Analytical chemists have to recover all of a precipitate from a wet beaker before weighing it. A bare stirring rod leaves grains behind and scratches the glass. They need a rubber policeman: a soft scraper tip that goes on the end of their own 10 mm glass stirring rod. It must wipe walls and floors, reach the corner between them, and come off by hand for cleaning. Sample must not lodge in or on it.

The tip is a cheap consumable, sold loose by the dozen without the rod. About 30,000 are needed a year. It meets water, dilute acids and alkalis, and a short ethanol wipe, and is never autoclaved. Rods follow a trade size, not a published standard.

| Need | Target or limit |
|---|---|
| Rod | 10 ±0.2 mm diameter, 305 mm long, ends fire-polished round |
| Smallest beaker | 50 mm inside diameter, 70 mm high |
| Overall length, to suit the box | 130 mm at most |
| Soft cover above the scraping end, to keep bare glass off the beaker's rim | 80 mm at least |
| Mass | 13 g at most |
| Straight wiping contact | 18 mm at least |
| Contact flat on the floor of wide vessels | Rod leaning 50 to 60° above the floor, pressed with 3 N at most |
| Push fully onto a wet rod | 45 N at most |
| Push off a dry rod | 50 N at most |
| Pull held, seated and dry | 10 N at least |
| Twist held, just fitted and wet | 25 N·mm at least |
| Joint where the rod enters | Closed on every rod in tolerance |
| Temperature | 0 to 70 °C |

The designer's answer:

**Two jobs that pull apart**

The tip has to grip smooth glass, wet or dry, and still come off by hand. Its far end has to bend under a few newtons. The scraping loads are small: 1 N of press at a wet friction of about 0.15 drags with only 0.15 N. Twist is the harder load. If a hard press of 2.3 N lands on one corner of a blade 19 mm wide, it turns the tip with 2.3 × 9.5 = 22 N·mm, which is why the wet twist target matters.

I want one piece of rubber with no glue, clip or insert, since every joint is a place for sample to hide. That gives a sleeve, a short shoulder and a solid blade. The cheap alternative is extruded tube with one end pressed flat and cured. With a 2.1 mm wall, the flattened end is only about 4.2 mm thick. Stiffness goes with thickness cubed, so it would be more than five times softer than a 7.5 mm blade of similar width, and 1 N would fold it over. Its two walls would also have to bond perfectly or trap liquid. I choose a solid moulded blade.

**The compound**

Natural rubber with about 20 parts of carbon black, at 45 ±5 Shore A, has a modulus near 2 MPa. It springs back well, resists tearing from a nick, and suits water and dilute acids and alkalis from 0 to 70 °C. Silicone would survive an autoclave, but nobody asks for that, and it tears more easily at a thin edge. The price of natural rubber is that oils and hydrocarbons swell it, and ozone and sunlight crack it, especially while it is stretched on a rod.

**The socket**

The bore must be smaller than the rod. A parallel 9.6 mm bore seals, but grips weakly all the way down. A parallel 9.0 mm bore grips well, but is hard to start and to remove. I taper it from 9.6 mm at the mouth to 9.0 mm where the domed floor begins. On a 10 mm rod that is 0.4 mm of interference at the mouth and 1.0 mm at the floor, or 4% and 11% stretch.

The sleeve is 14 mm outside at the mouth and 13 mm at the neck, which keeps the wall between 2.2 and 2.0 mm. As a thick ring, the mouth presses with 2 × 0.2 / (4.8 × 3.28) = 0.025 MPa. The floor end comes to about 0.055 MPa, allowing for large stretch. A mean of about 0.04 MPa over π × 10 × 58 mm² gives about 73 N of normal force. Wet, that holds a twist of 0.15 × 73 × 5 = 55 N·mm.

The bore is held to ±0.1 mm, at the price of a closer core pin and a gauge check. A bore 0.1 mm larger, held to ±0.2 mm, would be just as tight at its tightest, but would keep only 22 N at its loosest, or 0.15 × 22 × 4.9 = 16 N·mm of wet twist. A 9.8 mm rod in its 9.9 mm mouth would first touch about 10 mm in. A tighter mouth at ±0.2 mm would close that gap, but make the tightest tip harder to remove.

A sleeve 2 mm larger outside would press about a quarter harder, but would add some 2.9 cm³, or 3 g, and take the tip past 13 g.

The socket is 63 mm deep to the crown of its floor. Its length gives grip and also keeps bare glass away from the beaker's rim: from the blade's short corner to the mouth is 97.9 mm. With a 40 mm sleeve that would be 75 mm, short of the 80 mm needed.

The inner rim is rounded at 0.5 mm and opens to 10.6 mm, so even a 10.2 mm rod finds its way in. The domed floor suits the fire-polished end. Solid rubber begins just beyond it, so the user can pinch the neck while pushing without closing the bore.

**The blade and its slanted end**

The blade is 19 mm wide and 7.5 mm thick, with 2 mm rounded long edges. From its root to the middle of the working edge is 36.4 mm. Treated as a cantilever, 1 N gives a slope of 1 × 36.4² / (2 × 2 × 668) = 0.5 rad, or 28°. I carry 25° at 1 N and 45° at 2.3 N as working figures. A 10 mm blade would be 2.4 times stiffer. Across its width the blade is (19/7.5)² = 6.4 times stiffer, so it steers well while it wipes softly.

A square end would lie flat at any lean of the rod. But its straight edge would be only 19 − 4 = 15 mm long, and its right-angled corner would enter the beaker's corner only with the rod against the wall. A slanted cut lengthens the edge and makes a pointed toe that gets there with the rod leaning away.

The angle has two limits. An 18 mm edge needs a cut no steeper than about 56° to the axis. At the other end, bending the blade by φ lets the edge lie flat up to a rod angle θ, where cos θ = cos(cut) × cos φ. Reaching 60° with no more than 45° of bend needs a cut of at least 45°. I take 48°. The straight edge is then 15 / sin 48° = 20.2 mm, and a 60° lean needs 42° of bend, at about 2.1 N.

The end has two wiping edges, one for each direction of stroke. I round them by only 0.3 mm so they still wipe. The shoulder blends from the 13 mm round to the blade in 7 mm, without a step to hold sample.

**Moulding it**

At 30,000 a year, a compression mould suits the volume. Injection tooling for rubber would cost more and gain little. The mould splits in the blade's plane, where the outline is widest, and a core pin draws out of the mouth. The wiping edges sit 3.75 mm above and below the split, away from the flash. What remains is a seam 0.1 mm high down each side, stopping 1 mm short of the rim and of the working end. The end itself is trimmed flush.

The bore's taper is also the pin's draft, 0.3° a side. At 0.5° the bore would change by 1.0 mm instead of 0.6 mm, costing either the seal at the mouth or the easy fit at the floor. So the pin must be polished. The thickest rubber lies just ahead of the socket floor, where a ball of about 8.5 mm would fit inside it, and sets the cure time.

Nothing is bought in. The works moulds, strips and trims the tips, gauges their bores, then washes, dries and packs them. The user wets the rod, holds it near its end, and pushes the tip home with a quarter turn.

**Check against the brief**

I allow ±0.1 mm on the bore. With the rod's ±0.2 mm, interference can move by 0.3 mm either way.

- **Rod:** met for entry; even with the bore 0.1 mm small, the lead-in opens to 10.5 mm for a 10.2 mm rod. Grip and seal are judged below.
- **Length:** met, 114.6 mm after the toe is rounded, against 130 mm.
- **Soft cover:** met, 97.9 mm at its shortest, against 80 mm.
- **Mass:** met, 10.9 cm³ × 1.04 = 11.3 g, against 13 g.
- **Wiping contact:** met, 20.2 mm straight, against 18 mm.
- **Flat at 50 to 60° lean, under 3 N:** to be tested; I expect about 2.1 N at 60°.
- **Smallest beaker:** partly met. The tip enters, and the toe reaches the corner. The full edge will not lie flat within 45° of bend: with the toe in the corner and the sleeve against the opposite rim, the rod stands at about 65° or steeper (16 / sin 65° + 70 / tan 65° = 50 mm). The floor there is swept with the toe and part of the edge. This stays open: a cut of about 54° could lie flat at 65° and keep an edge of 15 / sin 54° = 18.5 mm, but has to be worked out and tried in that beaker.
- **Push on wet:** to be tested. I estimate 13 N sliding, including trapped air, and 25 N against the floor; the tightest pair will need more.
- **Push off dry:** to be tested. A push on the rim shortens and swells the sleeve, which eases it to an estimated 27 N. The tightest, hardest tip may reach 50 N, with no margin; if it goes over, the top of the hardness band must come down. Pulling the blade only tightens it.
- **Dry pull:** to be tested. The loosest pair keeps about 42 N of normal force, somewhat less in soft rubber; at a dry friction of 0.9 that still holds over 30 N.
- **Wet twist:** to be tested. Nominally it is 55 N·mm. The loosest pair keeps 73 × 0.4 / 0.7 = 42 N, or 0.15 × 42 × 4.9 = 31 N·mm. Rubber at 40 Shore A, with a modulus near 1.7 MPa, would hold only 31 × 1.7 / 2 = 26 N·mm, so the loosest pair must be twisted wet in the softest rubber. Drying the joint adds grip.
- **Closed joint:** met at room temperature, where the widest mouth still grips the thinnest rod by 9.8 − 9.7 = 0.1 mm. Missed at 70 °C: the rubber mouth grows by about 9.7 × 0.0002 × 50 = 0.1 mm, which leaves no grip there. The mouth must be 0.1 mm narrower, and the floor as much wider to keep the mean grip, with a draft of only 0.2° a side.
- **Sample lodging:** not shown. The 0.1 mm seam and the open lead-in around the rod could both hold fine grains. Rinsing trials must show that they come clean, or the seam must be trimmed flush and the lead-in made smaller.
- **Temperature and liquids:** within the compound's normal range; to be tested.
- **Cost:** not costed. One material, one mould and no factory assembly keep it low.

No tip should ship with its bore outside ±0.1 mm, because the seal and the wet twist both depend on it.

design.py (build123d, millimetres) builds the pieces and their assembly, and ends with product, the parts list, where each made piece names the folder of its shop programs. Its other words: bodies: what moves as one, the first standing still; order: each copy with the way it comes from, and how far; show: about six seconds of the product at work; stands: false if it is held, hung or bolted down; limbs: a latch, tab or flap that bends as part of its piece; yearly: how many are made in a year; spec: the ratings, loads, sizes and flows of such a product.

FILE: design.py
"""Rubber policeman: a one-piece scraper tip, sold loose, that is pushed onto a 10 mm glass stirring rod."""
import math

from build123d import *


# Compound: soft natural rubber with 20 parts of carbon black; grip and blade are sized for it
RUBBER = "rubber NR"
HARDNESS = "45 +-5 Shore A"  # modulus 2 MPa
DENSITY = 1.04              # g/cm3

# Sleeve: along x, with the mouth at x = 0
MOUTH_D = 14
NECK_D = 13
SLEEVE_L = 63
RIM_R = 0.5                 # outside, and inside as a lead-in that opens 0.6 wider than the rod

# Socket for a 10 mm glass stirring rod: it seals lightly at the mouth and grips toward the floor
ROD_D = 10
BORE_D = ROD_D - 0.4        # held to +-0.1 all along, so that it closes on the thinnest rod
FLOOR_D = ROD_D - 1.0       # the taper is the core pin's draft, 0.3 degrees a side
SOCKET_DEPTH = 63           # to the crown of a domed floor

# Shoulder and blade: the blade lies flat, with its toe toward +y
SHOULDER_L = 7
SHOULDER_SECTIONS = 8
BLADE_W = 19
BLADE_T = 7.5               # solid inside
BLADE_R = 2
SLANT = 48                  # working end to the axis
WIPE_R = 0.3                # the two wiping edges stay crisp
TOE_X = 115
BLADE_X = SLEEVE_L + SHOULDER_L
HEEL_X = TOE_X - BLADE_W / math.tan(math.radians(SLANT))

# Seam: what is left of the flash, trimmed flush on the working end
SEAM_H = 0.1
SEAM_W = 0.8
SEAM_END = 1                # short of the rim and of the working end

AXIS_Z = MOUTH_D / 2
FLEX = 45                   # the blade's bend each way, pressed hard
STROKE_FLEX = 25            # and in a usual stroke


def shoulder_section(outline, along):
    """The neck's circle at 0, easing into the blade's outline at 1."""
    flat = along ** 2 * (3 - 2 * along)
    arcs = []
    for edge in outline.edges():
        points = [edge @ u for u in (0, 0.5, 1)]
        rounds = [Vector(p.X / BLADE_W, p.Y / BLADE_T).normalized() * NECK_D / 2 for p in points]
        arcs.append(Edge.make_three_point_arc(*[r + (p - r) * flat for p, r in zip(points, rounds)]))
    return Plane.YZ.offset(SLEEVE_L + along * SHOULDER_L) * Face(Wire(arcs))


def socket():
    """The room for the rod: a smooth, tapered bore with a lead-in and a domed floor."""
    r, dome = BORE_D / 2, FLOOR_D / 2
    with BuildPart() as room:
        with BuildSketch():
            with BuildLine():
                lead_in = RadiusArc((0, r + RIM_R), (RIM_R, r), -RIM_R)
                bore = Line(lead_in @ 1, (SOCKET_DEPTH - dome, dome))
                floor = RadiusArc(bore @ 1, (SOCKET_DEPTH, 0), dome)
                Polyline(floor @ 1, (0, 0), lead_in @ 0)
            make_face()
        revolve(axis=Axis.X)
    return room.part


def tip_body():
    """The shape that the mould gives, without its flash."""
    with BuildPart() as tip:
        # Sleeve
        with BuildSketch() as half:
            Polygon((0, 0), (SLEEVE_L, 0), (SLEEVE_L, NECK_D / 2), (0, MOUTH_D / 2), align=None)
            fillet(half.vertices().sort_by(Axis.Y)[-1], RIM_R)
        revolve(axis=Axis.X)

        # Blade, and the shoulder that blends it into the sleeve
        with BuildSketch(Plane.YZ.offset(BLADE_X)) as root:
            RectangleRounded(BLADE_W, BLADE_T, BLADE_R)
        extrude(amount=TOE_X - BLADE_X)
        sections = [shoulder_section(root.sketch_local, k / SHOULDER_SECTIONS) for k in range(SHOULDER_SECTIONS)]
        loft([*sections, root.sketch])

        # Slanted working end
        end = Plane((TOE_X, BLADE_W / 2, 0), z_dir=Vector(0, 1, 0).rotate(Axis.Z, SLANT))
        split(bisect_by=end)
        fillet(tip.faces().filter_by(end).edges(), WIPE_R)

        add(socket(), mode=Mode.SUBTRACT)
    return tip.part


def make_tip():
    with BuildPart() as tip:
        add(tip_body())

        # Seam: a low ridge down both sides
        ease = SHOULDER_L / 3
        for side, corner_x in ((1, TOE_X), (-1, HEEL_X)):
            with BuildLine() as seam:
                sleeve = Line((SEAM_END, side * MOUTH_D / 2), (SLEEVE_L, side * NECK_D / 2))
                blade = Line((BLADE_X, side * BLADE_W / 2), (corner_x - SEAM_END, side * BLADE_W / 2))
                Bezier(sleeve @ 1, sleeve @ 1 + sleeve % 1 * ease, blade @ 0 - blade % 0 * ease, blade @ 0)
            with BuildSketch(Plane(sleeve @ 0, x_dir=(0, 0, -side), z_dir=sleeve % 0)):
                Polygon((-SEAM_W, -SEAM_H), (SEAM_W, -SEAM_H), (0, SEAM_H), align=None)
            sweep(path=seam.line)
    return tip.part


if __name__ == "__main__":
    assembly = Compound(children=[
        Location((0, 0, AXIS_Z)) * make_tip(),  # Tip-1
    ])

# Handling: the rod is the user's own. Friction on glass is 0.15 wet and 0.9 dry.
ROD = "glass stirring rod 10 x 305"
ON_SLEEVE = [SLEEVE_L / 4, 0, AXIS_Z]
ON_NECK = [SLEEVE_L, 0, AXIS_Z]  # solid here, so that a pinch doesn't close the bore
ON_RIM = [0, 0, AXIS_Z + (MOUTH_D + BORE_D) / 4]
ON_EDGE = [(TOE_X + HEEL_X) / 2, 0, AXIS_Z]
WET = 0.15
WALL_N = 73                 # the seated sleeve presses with 0.025 MPa at the mouth and 0.055 at the floor
WET_N = 9                   # sliding on; under a push the sleeve shortens and swells, which eases its grip
DRY_N = 23                  # sliding off: the same swelling takes this down from 66 N
SHORTENS = 7                # before the whole dry sleeve slides
AIR_N = 4                   # air ahead of the rod lifts the wall and escapes at this force; suction is as strong
SEAT_N = 25
TWIST_NMM = round(WET * WALL_N * ROD_D / 2)
WINDS_UP = 53               # degrees, before the whole wet sleeve slips
STROKE_N = 1                # at the edge, bends blade and shoulder by STROKE_FLEX
GRAMS = 11.3

product = {
    "name": "Rubber policeman tip for a 10 mm rod",
    "yearly": 30000,
    "pieces": {"Tip": {"folder": "tip", "material": RUBBER, "hardness": HARDNESS, "finish": "black rubber"}},
    "bodies": {"tip": ["Tip-1"]},
    "limbs": [{"name": "blade", "of": "Tip-1", "box": [[BLADE_X, -BLADE_W, -BLADE_T], [TOE_X, BLADE_W, BLADE_T]],
               "at": [BLADE_X, 0, AXIS_Z], "axis": [0, -1, 0], "range": [-FLEX, FLEX]}],
    "order": [{"put": ["Tip-1"]}],
    "show": [{"move": {"blade": way * STROKE_FLEX}, "seconds": 1.2} for way in (1, -1, 1, -1, 0)],
    "stands": False,  # carried on the rod, in the hand
    "spec": {
        "size": [TOE_X, BLADE_W, MOUTH_D],
        "grams": GRAMS,
        "mates": [],  # the 10 mm stirring rod is a trade size, with no standard
        "wetted": ["Tip-1"],
        "meets": ["water", "dilute acid", "dilute alkali", "ethanol"],
        "range_c": [0, 70],
        "acts": [
            {"act": "lift", "mate": "bench", "from": 0, "to": 100, "grip": "Tip-1", "at": ON_SLEEVE,
             "by": ["weight"], "source": "worked", "curve": [[0, GRAMS / 100], [100, GRAMS / 100]]},
            {"act": "push onto wet rod", "mate": ROD, "from": 0, "to": SOCKET_DEPTH, "grip": "Tip-1", "at": ON_NECK,
             "hold": ROD, "by": ["stretched sleeve on wet glass", "trapped air", "socket floor"], "source": "worked",
             "curve": [[0, 0], [ROD_D / 2, 2], [SOCKET_DEPTH / 2, 6.5], [SOCKET_DEPTH - 1, WET_N + AIR_N],
                       [SOCKET_DEPTH, SEAT_N]]},
            {"act": "twist to seat", "mate": ROD, "from": 0, "to": 90, "grip": "Tip-1", "at": ON_NECK,
             "hold": ROD, "by": ["stretched sleeve on wet glass"], "source": "worked",
             "curve": [[0, 0], [10, 22], [20, 33], [WINDS_UP, TWIST_NMM], [90, TWIST_NMM]]},
            {"act": "press blade on glass", "joint": "blade", "from": 0, "to": FLEX, "grip": "Tip-1", "at": ON_EDGE,
             "hold": ROD, "by": ["Tip-1"], "source": "worked",
             "curve": [[0, 0], [STROKE_FLEX, STROKE_N], [35, 1.5], [FLEX, 2.3]]},
            {"act": "scrape", "mate": "beaker 250 ml", "from": 0, "to": 40, "grip": "Tip-1", "at": ON_SLEEVE,
             "hold": "beaker 250 ml", "by": ["wiping edge on wet glass"], "source": "worked",
             "curve": [[0, 0], [4, WET * STROKE_N], [40, WET * STROKE_N]]},
            {"act": "push off dry rod by the rim", "mate": ROD, "from": SOCKET_DEPTH, "to": 0, "grip": "Tip-1", "at": ON_RIM,
             "hold": ROD, "by": ["stretched sleeve on dry glass", "suction"], "source": "worked",
             "curve": [[SOCKET_DEPTH, 0], [SOCKET_DEPTH - SHORTENS, DRY_N + AIR_N], [SOCKET_DEPTH / 2, 15], [ROD_D / 2, 2.5],
                       [0, 0]]},
        ],
    },
}
